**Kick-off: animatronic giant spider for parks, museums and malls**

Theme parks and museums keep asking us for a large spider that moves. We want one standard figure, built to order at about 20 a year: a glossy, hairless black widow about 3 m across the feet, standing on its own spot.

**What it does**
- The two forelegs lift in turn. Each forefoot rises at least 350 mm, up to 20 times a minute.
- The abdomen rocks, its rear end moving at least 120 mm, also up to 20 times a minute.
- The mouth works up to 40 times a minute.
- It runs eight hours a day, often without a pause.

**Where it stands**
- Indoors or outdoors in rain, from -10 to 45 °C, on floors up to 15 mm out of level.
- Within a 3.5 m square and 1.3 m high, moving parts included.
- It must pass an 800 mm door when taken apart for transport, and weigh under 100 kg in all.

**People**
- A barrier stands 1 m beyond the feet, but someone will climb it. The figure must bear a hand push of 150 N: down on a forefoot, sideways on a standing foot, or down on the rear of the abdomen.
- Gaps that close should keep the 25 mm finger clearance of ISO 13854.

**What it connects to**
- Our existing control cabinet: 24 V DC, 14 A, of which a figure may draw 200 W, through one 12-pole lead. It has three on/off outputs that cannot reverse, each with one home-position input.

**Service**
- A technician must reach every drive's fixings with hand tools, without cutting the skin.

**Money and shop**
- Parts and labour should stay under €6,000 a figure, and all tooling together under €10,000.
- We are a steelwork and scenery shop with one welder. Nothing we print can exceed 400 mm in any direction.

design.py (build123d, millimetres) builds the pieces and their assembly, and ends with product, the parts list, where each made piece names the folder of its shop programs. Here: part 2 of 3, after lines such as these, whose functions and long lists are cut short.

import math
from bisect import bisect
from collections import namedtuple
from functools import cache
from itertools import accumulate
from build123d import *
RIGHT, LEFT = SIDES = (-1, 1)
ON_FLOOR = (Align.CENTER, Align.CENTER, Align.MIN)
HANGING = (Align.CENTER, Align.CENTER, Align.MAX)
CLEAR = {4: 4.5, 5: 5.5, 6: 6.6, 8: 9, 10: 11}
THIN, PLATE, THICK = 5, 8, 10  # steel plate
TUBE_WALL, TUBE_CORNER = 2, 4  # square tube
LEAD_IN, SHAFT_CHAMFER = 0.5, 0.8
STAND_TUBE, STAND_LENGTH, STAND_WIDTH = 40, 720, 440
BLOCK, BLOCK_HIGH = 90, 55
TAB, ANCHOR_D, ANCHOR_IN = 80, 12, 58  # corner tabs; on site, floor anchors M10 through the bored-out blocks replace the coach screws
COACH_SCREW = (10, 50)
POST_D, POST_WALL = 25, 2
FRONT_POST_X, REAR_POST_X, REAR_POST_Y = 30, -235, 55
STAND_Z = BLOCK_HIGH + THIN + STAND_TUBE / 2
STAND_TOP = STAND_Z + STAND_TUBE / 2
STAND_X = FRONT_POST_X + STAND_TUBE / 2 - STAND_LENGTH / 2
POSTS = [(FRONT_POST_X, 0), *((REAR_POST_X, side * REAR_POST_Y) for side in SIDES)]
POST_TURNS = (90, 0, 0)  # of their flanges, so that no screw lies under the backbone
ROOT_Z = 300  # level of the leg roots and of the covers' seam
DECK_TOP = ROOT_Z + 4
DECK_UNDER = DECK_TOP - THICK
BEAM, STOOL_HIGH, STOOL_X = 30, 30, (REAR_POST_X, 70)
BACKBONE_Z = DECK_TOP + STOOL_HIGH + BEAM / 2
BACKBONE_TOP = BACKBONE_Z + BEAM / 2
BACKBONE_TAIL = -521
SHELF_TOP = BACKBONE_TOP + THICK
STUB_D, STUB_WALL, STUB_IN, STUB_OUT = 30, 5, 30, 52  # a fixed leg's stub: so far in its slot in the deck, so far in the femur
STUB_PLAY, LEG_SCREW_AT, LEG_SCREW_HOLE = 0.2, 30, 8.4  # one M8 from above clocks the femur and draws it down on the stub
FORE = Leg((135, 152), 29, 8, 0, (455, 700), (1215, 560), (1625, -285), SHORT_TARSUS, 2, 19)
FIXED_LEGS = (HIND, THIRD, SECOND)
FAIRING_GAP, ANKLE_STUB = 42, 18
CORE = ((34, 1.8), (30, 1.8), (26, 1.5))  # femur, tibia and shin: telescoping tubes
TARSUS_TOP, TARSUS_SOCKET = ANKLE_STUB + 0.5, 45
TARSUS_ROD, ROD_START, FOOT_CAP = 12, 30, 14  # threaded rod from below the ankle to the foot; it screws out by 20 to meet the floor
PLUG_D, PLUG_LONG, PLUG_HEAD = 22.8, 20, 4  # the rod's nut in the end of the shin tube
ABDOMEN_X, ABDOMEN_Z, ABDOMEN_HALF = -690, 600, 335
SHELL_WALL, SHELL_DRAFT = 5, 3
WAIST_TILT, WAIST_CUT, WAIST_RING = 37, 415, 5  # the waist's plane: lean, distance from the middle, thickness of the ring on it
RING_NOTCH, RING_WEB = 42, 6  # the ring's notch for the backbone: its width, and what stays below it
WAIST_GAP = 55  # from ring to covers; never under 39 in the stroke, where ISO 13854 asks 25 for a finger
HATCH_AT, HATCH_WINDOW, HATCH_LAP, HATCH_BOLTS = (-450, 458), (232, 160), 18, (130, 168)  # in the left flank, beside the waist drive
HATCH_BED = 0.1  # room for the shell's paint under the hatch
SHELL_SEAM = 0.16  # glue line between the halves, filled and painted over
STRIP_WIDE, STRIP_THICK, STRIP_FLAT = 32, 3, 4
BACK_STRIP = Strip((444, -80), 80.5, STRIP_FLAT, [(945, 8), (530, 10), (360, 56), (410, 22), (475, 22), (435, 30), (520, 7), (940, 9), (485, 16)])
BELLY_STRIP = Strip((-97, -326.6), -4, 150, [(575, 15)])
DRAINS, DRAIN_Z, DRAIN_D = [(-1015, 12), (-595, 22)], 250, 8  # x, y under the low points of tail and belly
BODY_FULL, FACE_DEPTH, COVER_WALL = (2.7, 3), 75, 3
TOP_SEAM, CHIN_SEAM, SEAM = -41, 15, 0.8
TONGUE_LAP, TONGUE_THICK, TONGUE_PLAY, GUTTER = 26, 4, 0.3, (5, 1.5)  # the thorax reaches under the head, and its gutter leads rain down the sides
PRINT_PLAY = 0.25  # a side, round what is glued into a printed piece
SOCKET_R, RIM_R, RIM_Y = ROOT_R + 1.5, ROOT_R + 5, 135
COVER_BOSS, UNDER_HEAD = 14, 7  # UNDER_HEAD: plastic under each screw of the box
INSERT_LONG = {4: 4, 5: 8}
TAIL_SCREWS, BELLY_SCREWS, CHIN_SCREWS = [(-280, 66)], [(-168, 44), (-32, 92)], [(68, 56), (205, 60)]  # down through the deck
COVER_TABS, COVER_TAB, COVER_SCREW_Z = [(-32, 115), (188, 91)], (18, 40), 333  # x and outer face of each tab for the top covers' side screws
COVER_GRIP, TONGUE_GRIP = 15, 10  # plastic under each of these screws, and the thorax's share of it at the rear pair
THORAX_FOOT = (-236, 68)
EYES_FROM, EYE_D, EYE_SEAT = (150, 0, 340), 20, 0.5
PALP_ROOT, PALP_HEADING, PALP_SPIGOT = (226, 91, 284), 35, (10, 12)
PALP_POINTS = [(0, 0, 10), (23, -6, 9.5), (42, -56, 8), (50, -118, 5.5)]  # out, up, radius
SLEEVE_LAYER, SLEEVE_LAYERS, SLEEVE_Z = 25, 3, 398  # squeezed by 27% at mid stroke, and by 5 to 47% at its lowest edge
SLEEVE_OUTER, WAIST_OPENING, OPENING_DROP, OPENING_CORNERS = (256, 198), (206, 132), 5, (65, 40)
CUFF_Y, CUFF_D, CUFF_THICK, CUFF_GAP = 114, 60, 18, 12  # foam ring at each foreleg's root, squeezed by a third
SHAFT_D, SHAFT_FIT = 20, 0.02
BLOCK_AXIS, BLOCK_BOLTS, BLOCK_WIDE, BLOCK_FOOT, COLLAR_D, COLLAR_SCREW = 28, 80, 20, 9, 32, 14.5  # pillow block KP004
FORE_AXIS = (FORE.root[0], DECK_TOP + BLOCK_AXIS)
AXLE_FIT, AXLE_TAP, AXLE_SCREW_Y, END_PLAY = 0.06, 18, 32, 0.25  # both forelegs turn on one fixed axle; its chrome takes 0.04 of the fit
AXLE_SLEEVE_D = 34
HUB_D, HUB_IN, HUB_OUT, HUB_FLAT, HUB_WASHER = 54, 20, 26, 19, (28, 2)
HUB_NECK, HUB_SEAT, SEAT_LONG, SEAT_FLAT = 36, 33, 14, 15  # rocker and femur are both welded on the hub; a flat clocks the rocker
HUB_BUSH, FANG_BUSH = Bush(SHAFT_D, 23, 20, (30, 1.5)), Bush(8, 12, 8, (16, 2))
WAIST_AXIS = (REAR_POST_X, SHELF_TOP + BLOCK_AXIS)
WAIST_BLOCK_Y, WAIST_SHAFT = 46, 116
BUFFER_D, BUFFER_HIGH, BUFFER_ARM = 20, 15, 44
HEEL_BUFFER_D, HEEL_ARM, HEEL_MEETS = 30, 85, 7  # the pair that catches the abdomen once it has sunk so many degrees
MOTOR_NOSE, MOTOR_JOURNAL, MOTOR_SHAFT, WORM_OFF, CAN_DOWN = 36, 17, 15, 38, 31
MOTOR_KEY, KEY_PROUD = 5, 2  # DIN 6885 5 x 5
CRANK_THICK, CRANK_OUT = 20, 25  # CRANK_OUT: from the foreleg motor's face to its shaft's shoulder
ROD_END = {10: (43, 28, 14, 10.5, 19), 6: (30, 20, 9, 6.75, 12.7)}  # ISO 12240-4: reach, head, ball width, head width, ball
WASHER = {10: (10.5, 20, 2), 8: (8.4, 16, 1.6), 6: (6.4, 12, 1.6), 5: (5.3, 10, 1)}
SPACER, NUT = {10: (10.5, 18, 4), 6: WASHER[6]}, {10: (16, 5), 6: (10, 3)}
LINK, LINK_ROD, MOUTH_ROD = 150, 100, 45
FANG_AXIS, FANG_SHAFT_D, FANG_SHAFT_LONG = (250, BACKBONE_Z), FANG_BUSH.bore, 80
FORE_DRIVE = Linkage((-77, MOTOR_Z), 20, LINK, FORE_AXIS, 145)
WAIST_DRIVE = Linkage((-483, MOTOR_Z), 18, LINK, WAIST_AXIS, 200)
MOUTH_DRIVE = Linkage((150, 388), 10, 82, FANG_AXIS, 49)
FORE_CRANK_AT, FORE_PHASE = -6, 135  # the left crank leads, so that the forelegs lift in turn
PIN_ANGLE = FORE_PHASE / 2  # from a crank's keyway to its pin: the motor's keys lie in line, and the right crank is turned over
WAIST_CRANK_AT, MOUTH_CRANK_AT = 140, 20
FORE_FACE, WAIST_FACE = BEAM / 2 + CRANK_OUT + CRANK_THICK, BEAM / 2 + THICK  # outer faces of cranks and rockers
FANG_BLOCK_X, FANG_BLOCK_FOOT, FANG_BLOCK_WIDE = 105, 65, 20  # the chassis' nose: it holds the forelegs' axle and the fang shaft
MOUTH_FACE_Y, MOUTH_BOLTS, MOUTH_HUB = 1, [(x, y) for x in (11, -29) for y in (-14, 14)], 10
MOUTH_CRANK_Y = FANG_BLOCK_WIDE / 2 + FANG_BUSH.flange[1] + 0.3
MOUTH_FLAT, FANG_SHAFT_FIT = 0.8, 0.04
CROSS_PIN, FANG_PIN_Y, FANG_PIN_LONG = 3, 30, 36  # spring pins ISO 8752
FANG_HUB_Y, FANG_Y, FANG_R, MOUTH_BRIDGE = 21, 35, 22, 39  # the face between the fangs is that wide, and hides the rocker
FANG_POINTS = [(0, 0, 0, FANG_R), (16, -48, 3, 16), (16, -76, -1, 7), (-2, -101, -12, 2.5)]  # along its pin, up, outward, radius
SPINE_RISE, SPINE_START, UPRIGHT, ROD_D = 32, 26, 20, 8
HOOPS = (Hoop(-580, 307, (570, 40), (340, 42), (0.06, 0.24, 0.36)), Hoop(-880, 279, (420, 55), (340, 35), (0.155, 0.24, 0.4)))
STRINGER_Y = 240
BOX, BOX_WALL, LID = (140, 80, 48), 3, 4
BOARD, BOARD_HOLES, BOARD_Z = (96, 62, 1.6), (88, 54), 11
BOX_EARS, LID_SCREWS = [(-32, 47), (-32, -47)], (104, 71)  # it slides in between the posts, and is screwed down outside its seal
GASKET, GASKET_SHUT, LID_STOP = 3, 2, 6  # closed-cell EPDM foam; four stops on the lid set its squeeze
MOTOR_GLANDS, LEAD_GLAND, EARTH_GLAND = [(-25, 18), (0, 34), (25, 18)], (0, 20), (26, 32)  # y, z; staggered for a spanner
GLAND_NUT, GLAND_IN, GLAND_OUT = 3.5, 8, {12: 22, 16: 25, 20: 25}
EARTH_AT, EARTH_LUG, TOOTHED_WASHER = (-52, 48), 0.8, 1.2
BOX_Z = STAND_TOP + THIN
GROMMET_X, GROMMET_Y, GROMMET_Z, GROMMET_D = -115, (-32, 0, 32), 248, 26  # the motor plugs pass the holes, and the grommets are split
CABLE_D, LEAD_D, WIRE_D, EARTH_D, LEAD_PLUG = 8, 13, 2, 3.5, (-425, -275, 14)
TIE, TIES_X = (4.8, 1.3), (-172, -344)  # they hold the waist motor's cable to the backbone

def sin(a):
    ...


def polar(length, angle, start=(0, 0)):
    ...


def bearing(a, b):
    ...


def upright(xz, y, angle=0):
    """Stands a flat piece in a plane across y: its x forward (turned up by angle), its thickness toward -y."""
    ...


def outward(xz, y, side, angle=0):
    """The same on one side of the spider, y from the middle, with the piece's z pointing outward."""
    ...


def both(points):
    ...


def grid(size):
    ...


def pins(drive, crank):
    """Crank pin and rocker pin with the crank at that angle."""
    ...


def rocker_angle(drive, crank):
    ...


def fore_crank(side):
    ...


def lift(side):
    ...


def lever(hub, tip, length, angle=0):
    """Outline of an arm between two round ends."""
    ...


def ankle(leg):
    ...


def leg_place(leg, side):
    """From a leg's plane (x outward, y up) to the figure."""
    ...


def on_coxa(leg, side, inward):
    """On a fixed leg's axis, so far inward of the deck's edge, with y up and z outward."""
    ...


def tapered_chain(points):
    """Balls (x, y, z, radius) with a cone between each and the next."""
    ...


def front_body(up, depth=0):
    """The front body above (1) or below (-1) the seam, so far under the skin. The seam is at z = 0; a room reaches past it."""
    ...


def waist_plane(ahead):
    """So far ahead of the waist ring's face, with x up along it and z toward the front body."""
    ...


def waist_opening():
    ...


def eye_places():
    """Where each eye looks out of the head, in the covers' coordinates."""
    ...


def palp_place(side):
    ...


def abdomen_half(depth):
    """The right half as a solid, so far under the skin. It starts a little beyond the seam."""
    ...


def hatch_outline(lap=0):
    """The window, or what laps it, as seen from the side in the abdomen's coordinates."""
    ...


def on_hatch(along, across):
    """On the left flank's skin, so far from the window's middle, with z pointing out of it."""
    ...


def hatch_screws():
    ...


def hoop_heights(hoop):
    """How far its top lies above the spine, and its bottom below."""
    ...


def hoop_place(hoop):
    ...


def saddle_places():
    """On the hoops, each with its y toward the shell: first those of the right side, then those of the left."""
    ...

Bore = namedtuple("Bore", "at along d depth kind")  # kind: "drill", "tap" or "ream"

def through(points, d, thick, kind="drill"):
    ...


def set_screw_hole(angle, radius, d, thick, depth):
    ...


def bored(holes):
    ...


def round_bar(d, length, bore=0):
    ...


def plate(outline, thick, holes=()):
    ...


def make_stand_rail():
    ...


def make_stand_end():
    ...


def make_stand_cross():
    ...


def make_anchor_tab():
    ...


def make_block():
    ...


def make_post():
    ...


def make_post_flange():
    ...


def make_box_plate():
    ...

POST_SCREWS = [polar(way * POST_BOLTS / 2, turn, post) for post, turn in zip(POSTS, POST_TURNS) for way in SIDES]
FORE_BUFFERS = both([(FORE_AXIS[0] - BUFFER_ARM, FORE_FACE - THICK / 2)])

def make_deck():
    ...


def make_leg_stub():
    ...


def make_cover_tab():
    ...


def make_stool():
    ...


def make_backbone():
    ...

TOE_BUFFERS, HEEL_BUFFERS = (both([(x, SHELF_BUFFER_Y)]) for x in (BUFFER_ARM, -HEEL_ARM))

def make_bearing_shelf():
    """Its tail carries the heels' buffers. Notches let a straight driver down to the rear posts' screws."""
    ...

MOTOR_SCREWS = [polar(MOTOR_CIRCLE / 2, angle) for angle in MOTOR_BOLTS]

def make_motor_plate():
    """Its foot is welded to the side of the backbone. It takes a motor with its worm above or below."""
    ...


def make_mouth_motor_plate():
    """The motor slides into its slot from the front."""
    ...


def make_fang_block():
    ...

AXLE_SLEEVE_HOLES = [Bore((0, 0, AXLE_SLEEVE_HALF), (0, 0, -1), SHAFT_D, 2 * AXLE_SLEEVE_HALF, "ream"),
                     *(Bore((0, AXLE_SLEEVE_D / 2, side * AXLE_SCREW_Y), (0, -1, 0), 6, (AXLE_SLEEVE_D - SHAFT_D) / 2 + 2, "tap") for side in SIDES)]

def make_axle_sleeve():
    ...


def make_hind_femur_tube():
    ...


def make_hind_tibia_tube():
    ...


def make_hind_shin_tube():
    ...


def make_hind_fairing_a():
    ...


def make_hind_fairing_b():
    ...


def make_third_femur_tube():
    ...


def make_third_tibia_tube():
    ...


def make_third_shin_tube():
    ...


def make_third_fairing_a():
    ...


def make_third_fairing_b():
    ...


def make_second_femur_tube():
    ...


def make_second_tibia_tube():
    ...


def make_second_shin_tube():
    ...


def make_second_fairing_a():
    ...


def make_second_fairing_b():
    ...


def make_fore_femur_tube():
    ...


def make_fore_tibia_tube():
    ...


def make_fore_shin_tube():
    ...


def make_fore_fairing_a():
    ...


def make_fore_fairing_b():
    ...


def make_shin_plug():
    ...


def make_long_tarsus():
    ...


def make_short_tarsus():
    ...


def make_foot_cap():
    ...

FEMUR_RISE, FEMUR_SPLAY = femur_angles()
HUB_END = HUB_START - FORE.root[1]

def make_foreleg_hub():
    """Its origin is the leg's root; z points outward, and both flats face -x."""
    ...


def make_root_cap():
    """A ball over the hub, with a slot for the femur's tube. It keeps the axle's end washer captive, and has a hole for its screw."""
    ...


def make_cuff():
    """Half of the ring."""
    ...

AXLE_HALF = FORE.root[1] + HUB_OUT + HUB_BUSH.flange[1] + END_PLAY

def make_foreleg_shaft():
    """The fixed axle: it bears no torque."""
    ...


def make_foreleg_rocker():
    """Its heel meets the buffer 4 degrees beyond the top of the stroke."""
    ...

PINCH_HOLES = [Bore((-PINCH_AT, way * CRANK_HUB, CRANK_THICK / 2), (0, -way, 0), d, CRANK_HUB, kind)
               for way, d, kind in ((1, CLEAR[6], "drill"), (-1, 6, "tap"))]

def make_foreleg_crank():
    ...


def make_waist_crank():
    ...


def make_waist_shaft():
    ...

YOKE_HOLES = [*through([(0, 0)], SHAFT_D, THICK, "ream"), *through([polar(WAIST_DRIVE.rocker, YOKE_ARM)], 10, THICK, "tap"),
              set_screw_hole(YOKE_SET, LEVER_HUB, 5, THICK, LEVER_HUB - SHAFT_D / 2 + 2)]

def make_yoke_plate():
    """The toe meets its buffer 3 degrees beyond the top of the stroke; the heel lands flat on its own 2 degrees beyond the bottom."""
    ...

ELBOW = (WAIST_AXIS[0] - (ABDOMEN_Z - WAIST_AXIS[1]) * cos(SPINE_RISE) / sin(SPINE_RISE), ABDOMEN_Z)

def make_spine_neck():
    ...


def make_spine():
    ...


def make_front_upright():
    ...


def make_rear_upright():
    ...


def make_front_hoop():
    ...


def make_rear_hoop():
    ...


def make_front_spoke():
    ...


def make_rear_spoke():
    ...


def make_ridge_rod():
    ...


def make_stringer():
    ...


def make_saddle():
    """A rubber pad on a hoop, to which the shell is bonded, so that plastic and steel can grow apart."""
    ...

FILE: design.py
def joint_strip(strip):
    """Glued half into the right shell; the left shell slides over its other half, in a bed of glue."""
    with BuildLine(mode=Mode.PRIVATE) as line:
        edge = Line(strip.start, polar(strip.lead, strip.heading, strip.start))
        for radius, angle in strip.arcs:
            arc = JernArc(edge @ 1, edge % 1, radius, angle)
            edge = Line(arc @ 1, arc @ 1 + (arc % 1) * STRIP_FLAT)
    with BuildPart() as band:
        with BuildSketch(Plane(strip.start, polar(1, strip.heading + 90), polar(1, strip.heading))):
            Rectangle(STRIP_THICK, STRIP_WIDE, align=(Align.MIN, Align.CENTER))
        sweep(path=line.wire())
    return band.part


def make_back_strip():
    return joint_strip(BACK_STRIP)


def make_belly_strip():
    return joint_strip(BELLY_STRIP)


def drain(half):
    return [Bore((x - ABDOMEN_X, DRAIN_Z - ABDOMEN_Z, half * y), (0, 1, 0), DRAIN_D, 30, "drill") for x, y in DRAINS]


def insert_holes():
    return [Bore(tuple(seat.origin), tuple(-seat.z_dir), 5, SHELL_WALL + 2, "drill") for seat in hatch_screws()]


@cache
def make_right_shell():
    with BuildPart() as shell:
        add(abdomen_half(0))
        add(abdomen_half(SHELL_WALL), mode=Mode.SUBTRACT)
        split(bisect_by=Plane.XY)
        split(bisect_by=Plane(polar(WAIST_CUT, -WAIST_TILT), z_dir=polar(1, -WAIST_TILT)), keep=Keep.BOTTOM)
        add(bored(drain(1)), mode=Mode.SUBTRACT)
    return shell.part


def make_left_shell():
    with BuildPart() as shell:
        add(make_right_shell())
        extrude(hatch_outline(), ABDOMEN_HALF, mode=Mode.SUBTRACT)
        mirror(about=Plane.XY, mode=Mode.REPLACE)
        add([Solid.make_cylinder(hole.d / 2, hole.depth + 1, Plane(hole.at, z_dir=hole.along).offset(-1)) for hole in insert_holes()], mode=Mode.SUBTRACT)
    return shell.part


def make_hatch():
    """Behind it, a straight driver reaches the waist motor's screws and both pins of its link. Its origin is the window's middle."""
    with BuildPart() as panel:
        extrude(hatch_outline(HATCH_LAP), ABDOMEN_HALF)
        add(abdomen_half(-HATCH_BED - COVER_WALL), mode=Mode.INTERSECT)
        add(abdomen_half(-HATCH_BED), mode=Mode.SUBTRACT)
        mirror(about=Plane.XY, mode=Mode.REPLACE)
    with BuildPart() as hatch:
        add(on_hatch(0, 0).to_local_coords(panel.part))
        with Locations([on_hatch(0, 0).location.inverse() * seat.location for seat in hatch_screws()]):
            Cylinder(CLEAR[4] / 2 + PRINT_PLAY, 4 * COVER_WALL, mode=Mode.SUBTRACT)
    return hatch.part


def half_ring(thick):
    with BuildSketch() as outline:
        SlotOverall(*SLEEVE_OUTER)
        add(waist_opening(), mode=Mode.SUBTRACT)
        split(bisect_by=Plane.XZ)
    return plate(outline.sketch, thick)


def make_waist_ring():
    """Half of the flange that covers the shell's cut edge and carries the sleeve. Its notch clears the backbone with the toes on their buffers."""
    with BuildPart() as ring:
        add(half_ring(WAIST_RING))
        with BuildSketch(), Locations((RING_WEB - SLEEVE_OUTER[0] / 2, 0)):
            RectangleRounded(BEAM, RING_NOTCH, TUBE_CORNER, align=(Align.MIN, Align.CENTER))
        extrude(amount=WAIST_RING, mode=Mode.SUBTRACT)
    return ring.part


def make_waist_sleeve():
    """Half of one layer of the sponge ring, at its free thickness. The ring's rim and front are skinned; its bore stays bare, to breathe."""
    return half_ring(SLEEVE_LAYER)


# Mouth

def pin_hole(radius, z):
    return Bore((radius, 0, z), (-1, 0, 0), CROSS_PIN, 2 * radius, "drill")


FANG_SHAFT_HOLES = [pin_hole(FANG_SHAFT_D / 2, z) for z in (FANG_PIN_Y, -FANG_PIN_Y, -MOUTH_CRANK_Y - PLATE / 2)]


def make_fang_shaft():
    with BuildPart() as shaft:
        Cylinder((FANG_SHAFT_D - FANG_SHAFT_FIT) / 2, FANG_SHAFT_LONG)
        chamfer(shaft.edges().filter_by(GeomType.CIRCLE), LEAD_IN)
        add(bored(FANG_SHAFT_HOLES), mode=Mode.SUBTRACT)
    return shaft.part


MOUTH_SET = set_screw_hole(0, MOUTH_HUB, 4, PLATE, MOUTH_HUB - FANG_SHAFT_D / 2 + 1.5)
MOUTH_ROCKER_HOLES, MOUTH_CRANK_HOLES = ([*through([(0, 0)], FANG_SHAFT_D, PLATE, "ream"), *through([(0, length)], 6, PLATE, "tap"), lock]
                                         for length, lock in ((MOUTH_DRIVE.rocker, pin_hole(MOUTH_HUB, PLATE / 2)), (-MOUTH_DRIVE.crank, MOUTH_SET)))


def make_mouth_rocker():
    return plate(lever(MOUTH_HUB, 8, MOUTH_DRIVE.rocker, 90), PLATE, MOUTH_ROCKER_HOLES)


def make_mouth_crank():
    return plate(lever(MOUTH_HUB, 8, MOUTH_DRIVE.crank, -90), PLATE, MOUTH_CRANK_HOLES)


FANG_PIN_ANGLE = rocker_angle(MOUTH_DRIVE, MOUTH_CRANK_AT) - 90


FANG_PIN_Z, FANG_SOCKET = FANG_PIN_Y - FANG_Y, FANG_SHAFT_LONG / 2 - FANG_Y + 0.5
FANG_BORE = FANG_SHAFT_D - 0.4  # the foam grips the shaft


@cache
def make_right_fang():
    """Soft foam, which folds on a finger or a stick. It is pinned on the shaft along x; z points outward."""
    with BuildPart() as fang:
        add(tapered_chain(FANG_POINTS))
        with Locations((0, 0, FANG_HUB_Y - FANG_Y)):
            Cylinder(2.5 * FANG_R, FANG_R, align=HANGING, mode=Mode.SUBTRACT)
        with Locations((0, 0, FANG_SOCKET)):
            Cylinder(FANG_BORE / 2, FANG_R, align=HANGING, mode=Mode.SUBTRACT)
        with Locations(Plane.YZ * Pos(0, FANG_PIN_Z)):
            Hole(CROSS_PIN / 2)
    return fang.part


def make_left_fang():
    with BuildPart() as fang:
        add(make_right_fang())
        mirror(about=Plane.XY, mode=Mode.REPLACE)
    return fang.part



COVERS = Pos(0, 0, ROOT_Z)
TAIL_SEAM = REAR_POST_X + POST_D / 2 + 1.5


def leg_sockets(radius, inner, y):
    """Cylinders on the fixed legs' axes, from so far inward of the deck's edge out to that distance from the middle."""
    return [COVERS.inverse() * on_coxa(leg, side, inner) * Solid.make_cylinder(radius, inner + leg.coxa - (leg.root[1] - y) / sin(leg.heading))
            for leg in FIXED_LEGS for side in SIDES]


@cache
def cover_blank(up):
    """The whole upper (1) or lower (-1) shell, with its leg sockets and the lip at the waist."""
    waist = Plane(COVERS.inverse() * waist_plane(WAIST_GAP).location)
    with BuildPart() as cover:
        add(front_body(up))
        add(leg_sockets(RIM_R, 10 + COVER_WALL, RIM_Y))
        split(bisect_by=Plane.XY, keep=Keep.TOP if up > 0 else Keep.BOTTOM)
        split(bisect_by=waist)
        add(front_body(up, COVER_WALL).split(waist.offset(COVER_WALL)), mode=Mode.SUBTRACT)
        add(leg_sockets(SOCKET_R, 10, RIM_Y + 35), mode=Mode.SUBTRACT)
        with BuildSketch(waist.offset(-1)):
            add(waist_opening())
            if up > 0:  # open below, to come down over the waist bearings
                Rectangle(*WAIST_OPENING, align=(Align.MAX, Align.CENTER))
        extrude(amount=COVER_WALL + 2, mode=Mode.SUBTRACT)
    return cover.part


def between(start, end, half=300):
    return Solid.make_box(end - start, 2 * half, 600, Plane((start, -half, -300)))


def side_screws(tabs, out):
    """So far out from the tabs' faces, in the covers' coordinates, with z outward."""
    return [outward((x, COVER_SCREW_Z - ROOT_Z), y + out, side) for x, y in tabs for side in SIDES]


def mouth_openings():
    with BuildPart(mode=Mode.PRIVATE) as arches:
        with BuildSketch(Plane.YZ.offset(FANG_AXIS[0] - FANG_R - 2)):
            with Locations([(side * FANG_Y, FANG_AXIS[1] - ROOT_Z - 60) for side in SIDES]):
                SlotCenterToCenter(120, 2 * FANG_R + 5, rotation=90)
            Rectangle(MOUTH_BRIDGE, 300, mode=Mode.SUBTRACT)
        extrude(amount=FACE_DEPTH)
    return arches.part


def make_thorax_cover():
    """It stands on the deck with two feet, and the head's rear screws pass through its tongue."""
    edge, under, land = TOP_SEAM - SEAM / 2, COVER_WALL + TONGUE_PLAY, COVER_TABS[0][1] + TONGUE_GRIP
    with BuildPart() as cover:
        with Locations([Location((x, y, DECK_TOP - ROOT_Z), math.copysign(90, y)) for x, y in both([THORAX_FOOT])]):
            Box(60, 6, 16, align=(Align.MIN, Align.CENTER, Align.MIN))
        add(between(edge - 2 * TONGUE_THICK, edge) - front_body(1, under + TONGUE_THICK))
        add(front_body(1, COVER_WALL / 2), mode=Mode.INTERSECT)
        for start, end, depth in ((edge, edge + GUTTER[0], under + GUTTER[1]), (edge + GUTTER[0], TOP_SEAM + TONGUE_LAP, under)):
            add((front_body(1, depth) & between(start, end, land)) - front_body(1, under + TONGUE_THICK))
        split(bisect_by=Plane.XY)
        add(leg_sockets(RIM_R + TONGUE_PLAY, 10, RIM_Y + 35)[2:], mode=Mode.SUBTRACT)
        add(cover_blank(1) & between(-400, edge))
        with Locations(side_screws(COVER_TABS[:1], 0)):
            Cylinder(COVER_BOSS / 2, TONGUE_GRIP, align=ON_FLOOR)
            Cylinder(CLEAR[5] / 2 + PRINT_PLAY, COVER_GRIP, align=ON_FLOOR, mode=Mode.SUBTRACT)
    return cover.part


def shaft_slot(width):
    with BuildSketch(mode=Mode.PRIVATE) as slot, Locations((FORE_AXIS[0], FORE_AXIS[1] - ROOT_Z - 30)):
        SlotCenterToCenter(60, width, rotation=90)
    return slot.sketch


def make_head_cover():
    """The seats of the cuffs are open below, so that it lifts off between the forelegs."""
    with BuildPart() as cover:
        add(cover_blank(1))
        add(between(TOP_SEAM + SEAM / 2, 400), mode=Mode.INTERSECT)
        for tabs, start in ((COVER_TABS[:1], TONGUE_GRIP), (COVER_TABS[1:], 0)):
            with Locations(side_screws(tabs, COVER_GRIP)):
                Cylinder(COVER_BOSS / 2, COVER_GRIP - start, align=HANGING)
                Cylinder(COVER_BOSS / 2 - 1.5, COVER_WALL, align=ON_FLOOR, mode=Mode.SUBTRACT)
                Cylinder(CLEAR[5] / 2 + PRINT_PLAY, COVER_GRIP, align=HANGING, mode=Mode.SUBTRACT)
        for side in SIDES:
            seat = Plane.XZ.offset(side * CUFF_Y)
            extrude(seat.offset(-side * COVER_WALL) * shaft_slot(CUFF_D + 2 + 2 * COVER_WALL), side * 3 * COVER_WALL)
            extrude(seat * shaft_slot(CUFF_D + 2), side * 20, mode=Mode.SUBTRACT)
        extrude(Plane.XZ * shaft_slot(HUB_NECK + 3), 2 * CUFF_Y, both=True, mode=Mode.SUBTRACT)
        add(mouth_openings(), mode=Mode.SUBTRACT)
        with Locations([eye * Pos(0, 0, EYE_SEAT + 1) for eye in eye_places()]):
            Cylinder(EYE_D / 2 + 2, 4, align=HANGING)
            Cylinder(EYE_D / 2 + PRINT_PLAY, 1, align=HANGING, mode=Mode.SUBTRACT)
        split(bisect_by=Plane.XY)
    return cover.part


def pan(start, end, screws, posts):
    """A length of the belly. Screws from above draw it up against the deck by heat-set inserts; it has a slot for each post."""
    spots = [(x, y, DECK_UNDER - ROOT_Z) for x, y in both(screws)]
    with BuildPart() as belly:
        with Locations(spots):
            Cylinder(COVER_BOSS / 2, 60, align=HANGING)
        add(front_body(-1, COVER_WALL / 2), mode=Mode.INTERSECT)
        add(cover_blank(-1) & between(start + SEAM / 2, end - SEAM / 2))
        with Locations(spots):
            Cylinder(3, INSERT_LONG[5] + 3, align=HANGING, mode=Mode.SUBTRACT)
        for x, y in posts:
            with BuildSketch():
                SlotCenterPoint((min((start, end), key=lambda edge: abs(edge - x)), y), (x, y), POST_D + 3)
            extrude(amount=-60, mode=Mode.SUBTRACT)
        split(bisect_by=Plane.XY.offset(-SEAM), keep=Keep.BOTTOM)
    return belly.part


def make_tail_pan():
    return pan(-400, TAIL_SEAM, TAIL_SCREWS, POSTS[1:])


def make_belly_pan():
    with BuildPart() as belly:
        add(pan(TAIL_SEAM, CHIN_SEAM, BELLY_SCREWS, []))
        with BuildSketch(Plane.XY.offset(GROMMET_Z - ROOT_Z)), Locations((GROMMET_X, 0)):
            SlotCenterToCenter(2 * GROMMET_Y[2], GROMMET_D + 16, rotation=90)
        extrude(amount=3 * COVER_WALL)
        with BuildSketch(Plane.XY.offset(GROMMET_Z + COVER_WALL - ROOT_Z)), Locations((GROMMET_X, 0)):
            SlotCenterToCenter(2 * GROMMET_Y[2], GROMMET_D + 8, rotation=90)
        extrude(amount=10, mode=Mode.SUBTRACT)
        with Locations([(GROMMET_X, y, GROMMET_Z - ROOT_Z) for y in GROMMET_Y]):
            Cylinder(GROMMET_D / 2, 20, mode=Mode.SUBTRACT)
        with Locations((CHIN_SEAM - 30, 0, GROMMET_Z - ROOT_Z)):  # drain
            Cylinder(4, 20, mode=Mode.SUBTRACT)
    return belly.part


def make_chin_pan():
    with BuildPart() as chin:
        add(pan(CHIN_SEAM, 400, CHIN_SCREWS, POSTS[:1]))
        add(mouth_openings(), mode=Mode.SUBTRACT)
        with Locations([COVERS.inverse() * palp_place(side) * Rot(0, 90, 0) for side in SIDES]):
            Cylinder(PALP_POINTS[0][2] + 2, PALP_SPIGOT[1] + 4, align=HANGING)
            Cylinder(PALP_POINTS[0][2] + 2.5, PALP_SPIGOT[1], align=ON_FLOOR, mode=Mode.SUBTRACT)
            Cylinder(PALP_SPIGOT[0] / 2 + PRINT_PLAY, PALP_SPIGOT[1] + 1, align=HANGING, mode=Mode.SUBTRACT)
    return chin.part


def make_palp():
    with BuildPart() as palp:
        add(tapered_chain([(x, y, 0, r) for x, y, r in PALP_POINTS]))
        split(bisect_by=Plane.YZ)
        with BuildSketch(Plane.YZ):
            Circle(PALP_SPIGOT[0] / 2)
        extrude(amount=-PALP_SPIGOT[1])
    return palp.part


def make_eye():
    with BuildPart() as dome:
        Sphere(EYE_D / 2)
        split(bisect_by=Plane.XY)
    return dome.part


# Junction box

GLANDS = [Bore((end * BOX[0] / 2, *at), (-end, 0, 0), d + 2 * PRINT_PLAY, BOX_WALL, "drill")
          for end, at, d in (*((1, at, 16) for at in MOTOR_GLANDS), (-1, LEAD_GLAND, 20), (-1, EARTH_GLAND, 12))]  # M16, M20, M12


def box_room():
    with BuildSketch(mode=Mode.PRIVATE) as room:
        Rectangle(BOX[0] - 2 * BOX_WALL, BOX[1] - 2 * BOX_WALL)
        with Locations(grid(LID_SCREWS)):
            Circle(5.5, mode=Mode.SUBTRACT)
    return room.sketch


def make_junction_box():
    with BuildPart() as box:
        with BuildSketch():
            RectangleRounded(*BOX[:2], 5)
        extrude(amount=BOX[2])
        with BuildSketch():
            for x, y in BOX_EARS:
                SlotCenterPoint((x, y / 2), (x, y), 16)
            with Locations(BOX_EARS):
                Circle(CLEAR[5] / 2 + PRINT_PLAY, mode=Mode.SUBTRACT)
        extrude(amount=UNDER_HEAD)
        extrude(Pos(0, 0, BOX_WALL) * box_room(), BOX[2], mode=Mode.SUBTRACT)
        with Locations(grid(BOARD_HOLES)):
            Cylinder(3.5, BOARD_Z, align=ON_FLOOR)
        with Locations([(x, y, z) for size, z in ((BOARD_HOLES, BOARD_Z), (LID_SCREWS, BOX[2])) for x, y in grid(size)]):
            Hole(1.15, 9)
        add(bored(GLANDS), mode=Mode.SUBTRACT)
    return box.part


def make_box_gasket():
    with BuildSketch() as outline:
        RectangleRounded(*BOX[:2], 5)
        add(box_room(), mode=Mode.SUBTRACT)
        with Locations(grid(LID_SCREWS)):
            Circle(LID_STOP / 2, mode=Mode.SUBTRACT)
    return plate(outline.sketch, GASKET)


def make_box_lid():
    with BuildPart() as lid:
        with BuildSketch():
            RectangleRounded(*BOX[:2], 5)
        extrude(amount=LID)
        fillet(lid.edges().group_by(Axis.Z)[-1], 1.5)
        with Locations(grid(LID_SCREWS)):
            Cylinder(LID_STOP / 2, GASKET_SHUT, align=HANGING)
            Hole(1.7)
    return lid.part


def make_junction_board():
    with BuildSketch() as outline:
        Rectangle(*BOARD[:2])
        with Locations(grid(BOARD_HOLES)):
            Circle(1.6, mode=Mode.SUBTRACT)
    return plate(outline.sketch, BOARD[2])


# Bought pieces

def cap_screw(d, length):
    head, key = {4: (7, 3), 5: (8.5, 4), 6: (10, 5), 8: (13, 6), 10: (16, 8)}[d]
    with BuildPart() as screw:
        Cylinder(head / 2, d, align=ON_FLOOR)
        Cylinder(d / 2, length, align=HANGING)
        with BuildSketch(Plane.XY.offset(d)):
            RegularPolygon(key / 2, 6, major_radius=False)
        extrude(amount=-0.55 * d, mode=Mode.SUBTRACT)
    return screw.part


def button_screw(d, length):
    head, key, high = {4: 7.6, 5: 9.5, 10: 17.5}[d], {4: 2.5, 5: 3, 10: 6}[d], 0.55 * d
    with BuildPart() as screw:
        with BuildSketch(Plane.XZ):
            with BuildLine():
                Polyline((head / 2, 0.08 * d), (head / 2, 0), (d / 2, 0), (d / 2, -length), (0, -length), (0, high), (0.38 * d, high))
                RadiusArc((0.38 * d, high), (head / 2, 0.08 * d), 1.1 * d)
            make_face()
        revolve(axis=Axis.Z)
        with BuildSketch(Plane.XY.offset(high)):
            RegularPolygon(key / 2, 6, major_radius=False)
        extrude(amount=-0.35 * d, mode=Mode.SUBTRACT)
    return screw.part


def spring_pin(length):
    with BuildPart() as pin:
        Cylinder(CROSS_PIN / 2 + 0.02, length, rotation=(0, 90, 0))
        Cylinder(CROSS_PIN / 2 - 0.6, length, rotation=(0, 90, 0), mode=Mode.SUBTRACT)
    return pin.part


def set_screw(d, length):
    with BuildPart() as screw:
        Cylinder(d / 2, length, align=HANGING)
        with BuildSketch():
            RegularPolygon(d / 4, 6, major_radius=False)
        extrude(amount=-d / 2, mode=Mode.SUBTRACT)
    return screw.part


def tapping_screw(length):
    with BuildPart() as screw:
        Cylinder(2.75, 2.4, align=ON_FLOOR)
        fillet(screw.edges().sort_by(Axis.Z)[-1], 1)
        Cylinder(1.45, length, align=HANGING)
    return screw.part


def hexagon(flats, high, bore=0):
    with BuildPart() as nut:
        with BuildSketch():
            RegularPolygon(flats / 2, 6, major_radius=False)
        extrude(amount=high)
        if bore:
            Hole(bore / 2)
    return nut.part


def make_coach_screw():
    with BuildPart() as screw:
        add(hexagon(17, 7))
        Cylinder(COACH_SCREW[0] / 2, COACH_SCREW[1], align=HANGING)
    return screw.part


def washer(d):
    bore, outside, thick = WASHER[d]
    return round_bar(outside, thick, bore)


def spacer(d):
    bore, outside, thick = SPACER[d]
    return round_bar(outside, thick, bore)


def stud(d, length):
    with BuildPart() as rod:
        Cylinder(d / 2, length, align=HANGING)
    return rod.part


def insert(d):
    with BuildPart() as bush:
        Cylinder((d + 1) / 2, INSERT_LONG[d], align=HANGING)
        Hole(d / 2)
    return bush.part


def make_pillow_block():
    with BuildPart() as housing:
        with BuildSketch():
            Circle(BLOCK_AXIS - 1)
            with Locations((0, -BLOCK_AXIS)):
                Rectangle(100, BLOCK_FOOT, align=(Align.CENTER, Align.MIN))
                Rectangle(2 * BLOCK_AXIS - 2, BLOCK_AXIS, align=(Align.CENTER, Align.MIN))
        extrude(amount=BLOCK_WIDE / 2, both=True)
        Hole(COLLAR_D / 2 - 1.95)
        Cylinder(COLLAR_D / 2 + 3.05, 8.1, mode=Mode.SUBTRACT)
        with Locations([Location((way * BLOCK_BOLTS / 2, 0, 0), (90, 0, 0)) for way in SIDES]):
            Hole(5)
    return housing.part


def make_bearing_ring():
    with BuildPart() as ring:
        Cylinder(COLLAR_D / 2 - 2, BLOCK_WIDE + 1)
        Cylinder(COLLAR_D / 2 + 3, 8)
        with Locations((0, 0, COLLAR_SCREW)):
            Cylinder(COLLAR_D / 2, 8)
            Cylinder(2.5, COLLAR_D, rotation=(-90, 0, 0), align=ON_FLOOR, mode=Mode.SUBTRACT)
        Hole(SHAFT_D / 2)
    return ring.part


def flanged_bush(size):
    with BuildPart() as bush:
        Cylinder(size.flange[0] / 2, size.flange[1], align=ON_FLOOR)
        Cylinder(size.d / 2 + 0.015, size.long, align=HANGING)
        Hole(size.bore / 2)
    return bush.part


def make_shaft_collar():
    with BuildPart() as collar:
        Cylinder(8, PLATE, align=ON_FLOOR)
        Hole(FANG_SHAFT_D / 2)
        add(bored([set_screw_hole(0, 8, 4, PLATE, 6)]), mode=Mode.SUBTRACT)
    return collar.part


def rubber_buffer(d, stud_d, stud_long):
    with BuildPart() as pad:
        Cylinder(d / 2, BUFFER_HIGH, align=ON_FLOOR)
        fillet(pad.edges().sort_by(Axis.Z)[-1], 2)
        Cylinder(stud_d / 2, stud_long, align=HANGING)
    return pad.part


def make_buffer():
    return rubber_buffer(BUFFER_D, 6, PLATE)


def make_heel_buffer():
    return rubber_buffer(HEEL_BUFFER_D, 8, THICK)


def rod_end(d):
    """The housing: its shank points along x."""
    reach, head, _, wide, ball = ROD_END[d]
    with BuildPart() as housing:
        Cylinder(head / 2, wide)
        with Locations(Pos(ball / 2, 0, 0) * Rot(0, 90, 0)):
            Cone(0.4 * wide, 0.75 * d, head / 2 + 4 - ball / 2, align=ON_FLOOR)
        with BuildSketch(Plane.YZ.offset(head / 2 + 4)):
            Circle(0.75 * d)
        extrude(amount=reach - head / 2 - 4)
        add(Pos(reach - d / 2, 0, 0) * Rot(0, 90, 0) * hexagon(NUT[d][0] + 1, d / 2))
        Sphere(ball / 2 + 0.04, mode=Mode.SUBTRACT)
        add(bored([Bore((reach, 0, 0), (-1, 0, 0), d, 2.2 * d, "tap")]), mode=Mode.SUBTRACT)
    return housing.part


def rod_end_ball(d):
    _, _, wide, _, ball = ROD_END[d]
    with BuildPart() as eye:
        Sphere(ball / 2)
        Box(ball, ball, wide, mode=Mode.INTERSECT)
        Hole(d / 2 + 0.02)
    return eye.part


MOTOR_DEEP, MOTOR_SOCKET = 54, Pos(-48, -WORM_OFF, -CAN_DOWN) * Rot(0, -90, 0)
MOUTH_SOCKET = Pos(-107, 0, -16) * Rot(0, -90, 0)
PLUG = (16, 11, 8)  # its nose


def plug_socket():
    with BuildPart(mode=Mode.PRIVATE) as shroud:
        Box(PLUG[0] + 4, PLUG[1] + 4, 14, align=HANGING)
        add(plug_nose(), mode=Mode.SUBTRACT)
    return shroud.part


def plug_nose():
    """One cut corner keys it, and a barb latches it."""
    with BuildPart(mode=Mode.PRIVATE) as nose:
        Box(*PLUG, align=HANGING)
        chamfer(nose.edges().filter_by(Axis.Z)[0], 3)
        with BuildSketch(Plane.YZ), Locations((PLUG[1] / 2, -2.5)):
            Polygon((0, 0), (0, -3), (0.5, 0), align=None)
        extrude(amount=2, both=True)
    return nose.part


def make_motor_plug():
    with BuildPart() as plug:
        add(plug_nose())
        Box(PLUG[0] + 4, PLUG[1] + 4, 16, align=ON_FLOOR)
        with Locations((0, 0, 16)):
            Cone(6.5, 5, 6, align=ON_FLOOR)
    return plug.part


def make_gearmotor():
    """Wiper type, with its output in ball bearings. Its three bosses end at z = 0; the can points along x, beside the worm wheel's housing."""
    with BuildPart() as motor:
        with Locations((0, 0, -12)):
            Cylinder(41, 34, align=HANGING)
            Cylinder(37, MOTOR_DEEP - 12, align=HANGING)
        with Locations((0, 0, -12)):
            Cylinder(MOTOR_NOSE / 2, 12 + CRANK_OUT - 1, align=ON_FLOOR)
            with PolarLocations(24, 6, -90):
                Box(30, 3, 6, align=ON_FLOOR)
        with Locations(MOTOR_SCREWS):
            Cylinder(7, 12, align=HANGING)
        with Locations(Pos(0, -WORM_OFF, -CAN_DOWN) * Rot(0, 90, 0)):
            for start, d, length in ((-36, 26, 76), (40, 61, 6), (46, 59, 84), (130, 26, 8), (138, 16, 10)):
                with Locations((0, 0, start)):
                    Cylinder(d / 2, length, align=ON_FLOOR)
        add(MOTOR_SOCKET * plug_socket())
        Hole(MOTOR_JOURNAL / 2 + 0.04)
        with Locations((0, 0, -CAN_DOWN)):
            Cylinder(20.1, 12.2, mode=Mode.SUBTRACT)
        with Locations(MOTOR_SCREWS):
            Cylinder(3, 14, align=HANGING, mode=Mode.SUBTRACT)
    return motor.part


def motor_shaft(back, *seats):
    """The output, with its worm wheel as a disc; seats: where each crank's seat begins, beside a shoulder. The keys lie in line."""
    with BuildPart() as shaft:
        with Locations((0, 0, -back)):
            Cylinder(MOTOR_JOURNAL / 2, back + seats[0], align=ON_FLOOR)
        with Locations((0, 0, -CAN_DOWN)):
            Cylinder(20, 12)
        with Locations([(0, 0, z) for z in seats]):
            Cylinder(MOTOR_SHAFT / 2 - 0.01, CRANK_THICK, align=ON_FLOOR)
            Box(MOTOR_SHAFT / 2 + KEY_PROUD, MOTOR_KEY - 0.02, CRANK_THICK, align=(Align.MIN, Align.CENTER, Align.MIN))
    return shaft.part


def make_foreleg_motor_shaft():
    return motor_shaft(BEAM + CRANK_OUT, CRANK_OUT, -BEAM - CRANK_OUT - CRANK_THICK)


def make_waist_motor_shaft():
    return motor_shaft(MOTOR_DEEP, BEAM / 2 + PLATE + WAIST_FACE - CRANK_THICK)


def make_mouth_motor():
    with BuildPart() as motor:
        with BuildSketch(), Locations((-9, 0)):
            RectangleRounded(58, 40, 5)
        extrude(amount=-32)
        with Locations(Pos(-38, 0, -16) * Rot(0, -90, 0)):
            Cylinder(15.5, 57, align=ON_FLOOR)
        add(MOUTH_SOCKET * plug_socket())
        Cylinder(6.75, 4, align=ON_FLOOR)
        with Locations((0, 0, 4)):
            Cylinder(FANG_SHAFT_D / 2 + 0.04, 30, align=HANGING, mode=Mode.SUBTRACT)
        with Locations((0, 0, -16)):
            Cylinder(10.1, 8.2, mode=Mode.SUBTRACT)
        with Locations(MOUTH_BOLTS):
            Cylinder(2, 8, align=HANGING, mode=Mode.SUBTRACT)
    return motor.part


def make_mouth_motor_shaft():
    end = MOUTH_CRANK_Y + PLATE - MOUTH_FACE_Y
    with BuildPart() as shaft:
        with Locations((0, 0, end)):
            Cylinder(FANG_SHAFT_D / 2 - 0.01, end + 25, align=HANGING)
        with Locations((FANG_SHAFT_D - MOUTH_FLAT, 0, end)):
            Box(FANG_SHAFT_D, FANG_SHAFT_D, 12, align=HANGING, mode=Mode.SUBTRACT)
        with Locations((0, 0, -16)):
            Cylinder(10, 8)
    return shaft.part


def gland(d, cable):
    with BuildPart() as body:
        add(hexagon(d + 3, 3.5))
        Cylinder(d / 2, GLAND_IN, align=HANGING)
        Cylinder(d / 2 - 0.4, 6, align=ON_FLOOR)
        with Locations((0, 0, 5.5)):
            Cylinder(d / 2 + 2.5, GLAND_OUT[d] - 5.5, align=ON_FLOOR)
        fillet(body.edges().sort_by(Axis.Z)[-1], 3)
        Hole(cable / 2)
    return body.part


def make_earth_lug():
    with BuildPart() as lug:
        Cylinder(4.75, EARTH_LUG, align=ON_FLOOR)
        Box(3, 9, EARTH_LUG, align=(Align.CENTER, Align.MIN, Align.MIN))
        Hole(2.65)
        with Locations((0, 7.5, 2)):
            Cylinder(2, 8, rotation=(-90, 0, 0), align=ON_FLOOR)
    return lug.part


def make_cable_tie():
    """Round the backbone and the cable beside it; x points to the cable."""
    with BuildSketch(mode=Mode.PRIVATE) as bundle:
        RectangleRounded(BEAM, BEAM, TUBE_CORNER)
        with Locations(((BEAM + CABLE_D) / 2 + 0.1, 0)):
            Circle(CABLE_D / 2)
        make_hull()
    with BuildPart() as tie:
        with BuildSketch():
            add(bundle.sketch)
            offset(amount=TIE[1])
            with Locations((0, BEAM / 2)):
                Rectangle(8, 5.5, align=(Align.CENTER, Align.MIN))
            add(bundle.sketch, mode=Mode.SUBTRACT)
        extrude(amount=TIE[0] / 2, both=True)
    return tie.part


def make_grommet():
    with BuildPart() as ring:
        Cylinder(GROMMET_D / 2 + 2, 2, align=HANGING)
        with Locations((0, 0, COVER_WALL)):
            Cone(GROMMET_D / 2 + 0.7, GROMMET_D / 2 - 0.5, 2.5, align=ON_FLOOR)
        Cylinder(GROMMET_D / 2, COVER_WALL, align=ON_FLOOR)
        Hole(CABLE_D / 2)
    return ring.part


def make_lead_plug():
    """From the cable's entry to the coupling nut."""
    with BuildPart() as plug:
        Cone(8, 11, 14, align=ON_FLOOR)
        with Locations((0, 0, 14)):
            Cylinder(12, 30, align=ON_FLOOR)
        with Locations((0, 0, 44)):
            Cylinder(LEAD_PLUG[2], 18, align=ON_FLOOR)
        with Locations((0, 0, 62)):
            Hole(10.5, 8)
    return plug.part


# Places in the figure

def facing(xz, y, way, angle=0):
    """Like upright, with the piece's z toward that side and its y still up."""
    return upright(xz, y, angle) * Rot(0, 90 + 90 * way, 0)


def in_hole(hole, sunk=0):
    return Plane(Vector(hole.at) + Vector(hole.along) * sunk, z_dir=-Vector(hole.along)).location


def tarsus_place(leg, side, at):
    return leg_place(leg, side) * Plane(at, (0, 0, 1), Vector(leg.foot) - Vector(ankle(leg))).location


Link = namedtuple("Link", "name drive crank face side d")  # face: of crank and rocker, from the middle
BIG_LINKS = [*(Link(f"{name} link", FORE_DRIVE, fore_crank(side), FORE_FACE, side, 10)
               for name, side in (("right", RIGHT), ("left", LEFT))),
             Link("waist link", WAIST_DRIVE, WAIST_CRANK_AT, WAIST_FACE, LEFT, 10)]
MOUTH_LINK = Link("mouth link", MOUTH_DRIVE, MOUTH_CRANK_AT, MOUTH_CRANK_Y + PLATE, LEFT, 6)


def link_ends(links, share=0.5):
    """At crank pin and rocker pin, with x along the link; share: 0 at the ball's inner face, 1 at its outer."""
    for link in links:
        a, b = pins(link.drive, link.crank)
        out = link.face + SPACER[link.d][2] + share * ROD_END[link.d][2]
        yield from (outward(p, out, link.side, bearing(p, q)) for p, q in ((a, b), (b, a)))


def along_link(distance):
    return Pos(distance, 0, 0) * Rot(0, 90, 0)


FLIP = Rot(180, 0, 0)
UP, DOWN, AHEAD, BACK = [0, 0, 1], [0, 0, -1], [1, 0, 0], [-1, 0, 0]

if __name__ == "__main__":
    stand = [Pos(STAND_X, 0, 0) * Rot(0, 0, 90 * k) * Pos(-size[0] / 2, -size[1] / 2, 0)
             for k, size in enumerate([(STAND_LENGTH, STAND_WIDTH), (STAND_WIDTH, STAND_LENGTH)] * 2)]

    in_stand, anchor = Pos(STAND_TUBE / 2, STAND_TUBE / 2, STAND_Z), Pos(ANCHOR_IN, ANCHOR_IN, BLOCK_HIGH + THIN)
    fixed = [(leg, side) for leg in FIXED_LEGS for side in SIDES]
    hind, third, second, fore = ([leg_place(leg, side) for side in SIDES] for leg in (*FIXED_LEGS, FORE))
    feet = [(leg, side) for leg in (*FIXED_LEGS, FORE) for side in SIDES]
    hubs = [outward(FORE_AXIS, FORE.root[1], side, FEMUR_RISE + 180 + lift(side)) for side in SIDES]
    rockers = [upright(FORE_AXIS, side * (FORE_FACE - THICK / 2) + THICK / 2, lift(side)) for side in SIDES]
    axle, axle_ends = upright(FORE_AXIS, 0), [outward(FORE_AXIS, AXLE_HALF, side) for side in SIDES]
    cuffs = [hub * Location((0, 0, CUFF_Y - FORE.root[1]), turn) for hub in hubs for turn in (0, 180)]
    blocks = [facing(WAIST_AXIS, side * WAIST_BLOCK_Y, -side) for side in SIDES]
    block_feet = [place * Pos(way * BLOCK_BOLTS / 2, BLOCK_FOOT - BLOCK_AXIS, 0) * Rot(-90, 0, 0) for place in blocks for way in SIDES]
    fore_motor, waist_motor = outward(FORE_DRIVE.motor, BEAM / 2, LEFT), outward(WAIST_DRIVE.motor, -BEAM / 2 - PLATE, LEFT, 180)
    mouth_motor = outward(MOUTH_DRIVE.motor, MOUTH_FACE_Y, LEFT)
    sockets = [waist_motor * MOTOR_SOCKET, mouth_motor * MOUTH_SOCKET, fore_motor * MOTOR_SOCKET]
    fore_key, waist_key = FORE_CRANK_AT + PIN_ANGLE, WAIST_CRANK_AT - PIN_ANGLE
    cranks = [*(outward(FORE_DRIVE.motor, FORE_FACE, side, fore_key) * FLIP for side in SIDES), upright(WAIST_DRIVE.motor, WAIST_FACE, waist_key)]
    pinch_screws = [place * in_hole(PINCH_HOLES[0]) for place in cranks]
    yokes = [upright(WAIST_AXIS, y) for y in (-BEAM / 2, BEAM / 2 + THICK)]
    mouth_arms = [upright(MOUTH_DRIVE.motor, MOUTH_CRANK_Y + PLATE, MOUTH_CRANK_AT + 90),
                  *(upright(FANG_AXIS, y, FANG_PIN_ANGLE) for y in (MOUTH_CRANK_Y + PLATE, -MOUTH_CRANK_Y))]
    fang_shaft = upright(FANG_AXIS, 0, FANG_PIN_ANGLE)
    rings = [waist_plane(0).location * FLIP, waist_plane(-WAIST_RING).location]
    sleeves = [waist_plane(k * SLEEVE_LAYER).location * half for k in range(SLEEVE_LAYERS) for half in (Pos(0, 0, SLEEVE_LAYER) * FLIP, Pos())]
    abdomen, left_flank = upright((ABDOMEN_X, ABDOMEN_Z), 0), upright((ABDOMEN_X, ABDOMEN_Z), SHELL_SEAM / 2)
    hatch_seats = [left_flank * seat.location for seat in hatch_screws()]
    tabs = [upright((x, DECK_TOP), side * (y - THIN / 2) + THIN / 2) for x, y in COVER_TABS for side in SIDES]
    cover_screws = [COVERS * place for place in side_screws(COVER_TABS, COVER_GRIP)]
    saddles, eyes = saddle_places(), [COVERS * eye * Pos(0, 0, EYE_SEAT) for eye in eye_places()]
    box = Pos(REAR_POST_X, 0, BOX_Z)
    lid = box * Pos(0, 0, BOX[2] + GASKET_SHUT)
    glands = [box * Pos(hole.at) * Rot(0, -90 * hole.along[0], 0) for hole in GLANDS]
    earth_lug = box * Location((*EARTH_AT, TOOTHED_WASHER), 90)
    lead_plug = Pos(LEAD_PLUG) * Rot(0, -90, 0)
    buffers = [*((x, y, DECK_TOP) for x, y in FORE_BUFFERS), *((REAR_POST_X + x, y, SHELF_TOP) for x, y in TOE_BUFFERS)]

    assembly = Compound(children=[
        *[corner * in_stand * make_stand_rail() for corner in stand[::2]],  # Stand rail
        *[corner * in_stand * make_stand_end() for corner in stand[1::2]],  # Stand end
        Location((REAR_POST_X, STAND_TUBE - STAND_WIDTH / 2, STAND_Z), 90) * make_stand_cross(),  # Stand cross-1
        *[corner * Pos(0, 0, BLOCK_HIGH) * make_anchor_tab() for corner in stand],  # Anchor tab
        *[corner * make_block() for corner in stand],  # Block
        *[corner * anchor * washer(10) for corner in stand],  # Anchor washer
        *[corner * anchor * Pos(0, 0, WASHER[10][2]) * make_coach_screw() for corner in stand],  # Coach screw
        *[Pos(x, y, STAND_TOP) * make_post() for x, y in POSTS],  # Post
        *[Location((*post, DECK_UNDER - PLATE), turn) * make_post_flange() for post, turn in zip(POSTS, POST_TURNS)],  # Post flange
        Location((REAR_POST_X, 0, STAND_TOP)) * make_box_plate(),  # Box plate-1
        *[Pos(x, y, DECK_TOP) * cap_screw(8, 20) for x, y in POST_SCREWS],  # Post screw

        Location((0, 0, DECK_UNDER)) * make_deck(),  # Deck-1
        *[on_coxa(leg, side, STUB_IN) * Pos(0, STUB_PLAY, 0) * make_leg_stub() for leg, side in fixed],  # Leg stub
        *[place * make_cover_tab() for place in tabs],  # Cover tab
        *[Pos(x, 0, DECK_TOP) * Rot(0, -90, 0) * make_stool() for x in STOOL_X],  # Stool
        Location((BACKBONE_TAIL, 0, BACKBONE_Z)) * make_backbone(),  # Backbone-1
        Location((REAR_POST_X, 0, BACKBONE_TOP)) * make_bearing_shelf(),  # Bearing shelf-1
        *[upright(drive.motor, y) * make_motor_plate() for drive, y in ((FORE_DRIVE, BEAM / 2 + PLATE), (WAIST_DRIVE, -BEAM / 2))],  # Motor plate
        upright(MOUTH_DRIVE.motor, MOUTH_FACE_Y + THIN) * make_mouth_motor_plate(),  # Mouth motor plate-1
        upright(FANG_AXIS, FANG_BLOCK_WIDE / 2) * make_fang_block(),  # Fang block-1
        axle * make_axle_sleeve(),  # Axle sleeve-1

        *[on_coxa(leg, side, -LEG_SCREW_AT) * Pos(0, CORE[0][0] / 2, 0) * Rot(-90, 0, 0) * cap_screw(8, 30) for leg, side in fixed],  # Leg screw
        *[place * make_hind_femur_tube() for place in hind],  # Hind femur tube
        *[place * make_hind_tibia_tube() for place in hind],  # Hind tibia tube
        *[place * make_hind_shin_tube() for place in hind],  # Hind shin tube
        *[place * make_hind_fairing_a() for place in hind],  # Hind fairing A
        *[place * make_hind_fairing_b() for place in hind],  # Hind fairing B
        *[place * make_third_femur_tube() for place in third],  # Third femur tube
        *[place * make_third_tibia_tube() for place in third],  # Third tibia tube
        *[place * make_third_shin_tube() for place in third],  # Third shin tube
        *[place * make_third_fairing_a() for place in third],  # Third fairing A
        *[place * make_third_fairing_b() for place in third],  # Third fairing B
        *[place * make_second_femur_tube() for place in second],  # Second femur tube
        *[place * make_second_tibia_tube() for place in second],  # Second tibia tube
        *[place * make_second_shin_tube() for place in second],  # Second shin tube
        *[place * make_second_fairing_a() for place in second],  # Second fairing A
        *[place * make_second_fairing_b() for place in second],  # Second fairing B
        *[place * make_fore_femur_tube() for place in fore],  # Fore femur tube
        *[place * make_fore_tibia_tube() for place in fore],  # Fore tibia tube
        *[place * make_fore_shin_tube() for place in fore],  # Fore shin tube
        *[place * make_fore_fairing_a() for place in fore],  # Fore fairing A
        *[place * make_fore_fairing_b() for place in fore],  # Fore fairing B
        *[tarsus_place(leg, side, ankle(leg)) * Pos(0, 0, ANKLE_STUB + TARSUS_SOCKET - PLUG_LONG) * make_shin_plug() for leg, side in feet],  # Shin plug
        *[tarsus_place(leg, side, leg.foot) * stud(TARSUS_ROD, leg.tarsus - ROD_START) for leg, side in feet[:4]],  # Long tarsus rod
        *[tarsus_place(leg, side, leg.foot) * stud(TARSUS_ROD, leg.tarsus - ROD_START) for leg, side in feet[4:]],  # Short tarsus rod
        *[tarsus_place(leg, side, ankle(leg)) * make_long_tarsus() for leg, side in feet[:4]],  # Long tarsus
        *[tarsus_place(leg, side, ankle(leg)) * make_short_tarsus() for leg, side in feet[4:]],  # Short tarsus
        *[tarsus_place(leg, side, leg.foot) * make_foot_cap() for leg, side in feet],  # Foot cap

        *[place * make_pillow_block() for place in blocks],  # Pillow block
        *[place * make_bearing_ring() for place in blocks],  # Bearing ring
        *[place * Pos(0, COLLAR_D / 2, COLLAR_SCREW) * Rot(-90, 0, 0) * set_screw(5, 6) for place in blocks],  # Ring set screw
        *[place * washer(8) for place in block_feet],  # Bearing washer
        *[place * Pos(0, 0, WASHER[8][2]) * cap_screw(8, 20) for place in block_feet],  # Bearing screw
        *[Pos(at) * make_buffer() for at in buffers],  # Buffer
        *[Pos(REAR_POST_X + x, y, SHELF_TOP) * make_heel_buffer() for x, y in HEEL_BUFFERS],  # Heel buffer
        axle * make_foreleg_shaft(),  # Foreleg shaft-1
        *[axle * in_hole(hole, (AXLE_SLEEVE_D - SHAFT_D + AXLE_FIT) / 2 - 6) * set_screw(6, 6) for hole in AXLE_SLEEVE_HOLES[1:]],  # Axle set screw
        *[place * make_foreleg_rocker() for place in rockers],  # Foreleg rocker
        *[place * make_foreleg_hub() for place in hubs],  # Foreleg hub
        *[place * end * flanged_bush(HUB_BUSH) for place in hubs for end in (Pos(0, 0, HUB_END) * FLIP, Pos(0, 0, HUB_OUT))],  # Hub bush
        *[place * round_bar(*HUB_WASHER, WASHER[6][0]) for place in axle_ends],  # Hub washer
        *[place * Pos(0, 0, HUB_WASHER[1]) * cap_screw(6, 16) for place in axle_ends],  # Hub screw with thread lock
        *[place * make_root_cap() for place in hubs],  # Root cap
        *[place * make_cuff() for place in cuffs],  # Cuff

        fore_motor * make_gearmotor(),  # Foreleg motor-1
        fore_motor * Rot(0, 0, -fore_key) * make_foreleg_motor_shaft(),  # Foreleg motor shaft-1
        waist_motor * make_gearmotor(),  # Waist motor-1
        waist_motor * Rot(0, 0, 180 - waist_key) * make_waist_motor_shaft(),  # Waist motor shaft-1
        *[motor * Pos(x, y, PLATE) * cap_screw(6, 20) for motor in (fore_motor, waist_motor) for x, y in MOTOR_SCREWS],  # Motor screw
        *[place * make_foreleg_crank() for place in cranks[:2]],  # Foreleg crank
        cranks[2] * make_waist_crank(),  # Waist crank-1
        *[place * cap_screw(6, 30) for place in pinch_screws],  # Crank clamp screw
        *[place * in_hole(YOKE_HOLES[-1], 2) * set_screw(5, 10) for place in yokes],  # Lever set screw
        *[end * rod_end(10) for end in link_ends(BIG_LINKS)],  # Rod end
        *[end * rod_end_ball(10) for end in link_ends(BIG_LINKS)],  # Rod end ball
        *[end * FLIP * spacer(10) for end in link_ends(BIG_LINKS, 0)],  # Pin spacer
        *[end * washer(10) for end in link_ends(BIG_LINKS, 1)],  # Pin washer
        *[end * Pos(0, 0, WASHER[10][2]) * button_screw(10, 30) for end in link_ends(BIG_LINKS, 1)],  # Pin screw
        *[end * along_link(ROD_END[10][0]) * hexagon(*NUT[10], 10) for end in link_ends(BIG_LINKS)],  # Link nut
        *[end * along_link((LINK + LINK_ROD) / 2) * stud(10, LINK_ROD) for end in list(link_ends(BIG_LINKS))[::2]],  # Link rod

        upright(WAIST_AXIS, WAIST_SHAFT / 2) * make_waist_shaft(),  # Waist shaft-1
        *[place * make_yoke_plate() for place in yokes],  # Yoke plate
        upright(polar(SPINE_START, 180 - SPINE_RISE, WAIST_AXIS), 0, 180 - SPINE_RISE) * make_spine_neck(),  # Spine neck-1
        upright(ELBOW, 0, 180) * make_spine(),  # Spine-1
        upright((HOOPS[0].x, ABDOMEN_Z + BEAM / 2), 0, 90) * make_front_upright(),  # Front upright-1
        upright((HOOPS[1].x, ABDOMEN_Z + BEAM / 2), 0, 90) * make_rear_upright(),  # Rear upright-1
        hoop_place(HOOPS[0]) * make_front_hoop(),  # Front hoop-1
        hoop_place(HOOPS[1]) * make_rear_hoop(),  # Rear hoop-1
        *[outward((HOOPS[0].x, ABDOMEN_Z), BEAM / 2, side) * make_front_spoke() for side in SIDES],  # Front spoke
        *[outward((HOOPS[1].x, ABDOMEN_Z), BEAM / 2, side) * make_rear_spoke() for side in SIDES],  # Rear spoke
        Location((HOOPS[1].x + UPRIGHT / 2, 0, ABDOMEN_Z + hoop_heights(HOOPS[1])[0]), (0, 90, 0)) * make_ridge_rod(),  # Ridge rod-1
        *[Location((HOOPS[1].x + ROD_D / 2, side * STRINGER_Y, ABDOMEN_Z), (0, 90, 0)) * make_stringer() for side in SIDES],  # Stringer
        *[place * make_saddle() for place in saddles],  # Saddle
        upright((ABDOMEN_X, ABDOMEN_Z), -SHELL_SEAM / 2) * make_right_shell(),  # Right shell-1
        left_flank * make_left_shell(),  # Left shell-1
        abdomen * make_back_strip(),  # Back strip-1
        abdomen * make_belly_strip(),  # Belly strip-1
        left_flank * on_hatch(0, 0).location * make_hatch(),  # Hatch-1
        *[seat * insert(4) for seat in hatch_seats],  # Hatch insert
        *[seat * Pos(0, 0, HATCH_BED + COVER_WALL) * button_screw(4, 8) for seat in hatch_seats],  # Hatch screw with thread lock
        *[place * make_waist_ring() for place in rings],  # Waist ring
        *[place * make_waist_sleeve() for place in sleeves],  # Waist sleeve

        mouth_motor * make_mouth_motor(),  # Mouth motor-1
        outward(MOUTH_DRIVE.motor, MOUTH_FACE_Y, LEFT, MOUTH_CRANK_AT + 90) * make_mouth_motor_shaft(),  # Mouth motor shaft-1
        *[mouth_motor * Pos(x, y, THIN) * cap_screw(4, 10) for x, y in MOUTH_BOLTS],  # Mouth motor screw
        *[outward(FANG_AXIS, FANG_BLOCK_WIDE / 2, side) * flanged_bush(FANG_BUSH) for side in SIDES],  # Bush
        fang_shaft * make_fang_shaft(),  # Fang shaft-1
        mouth_arms[0] * make_mouth_crank(),  # Mouth crank-1
        mouth_arms[1] * make_mouth_rocker(),  # Mouth rocker-1
        mouth_arms[2] * make_shaft_collar(),  # Shaft collar-1
        *[place * in_hole(MOUTH_SET, sunk) * set_screw(4, 6) for place, sunk in zip(mouth_arms[::2], (MOUTH_FLAT, 0))],  # Mouth set screw
        mouth_arms[1] * Pos(0, 0, PLATE / 2) * spring_pin(2 * MOUTH_HUB),  # Rocker pin-1
        *[end * rod_end(6) for end in link_ends([MOUTH_LINK])],  # Small rod end
        *[end * rod_end_ball(6) for end in link_ends([MOUTH_LINK])],  # Small rod end ball
        *[end * FLIP * spacer(6) for end in link_ends([MOUTH_LINK], 0)],  # Small pin spacer
        *[end * washer(6) for end in link_ends([MOUTH_LINK], 1)],  # Small pin washer
        *[end * Pos(0, 0, WASHER[6][2]) * cap_screw(6, 20) for end in link_ends([MOUTH_LINK], 1)],  # Small pin screw
        *[end * along_link(ROD_END[6][0]) * hexagon(*NUT[6], 6) for end in link_ends([MOUTH_LINK])],  # Small link nut
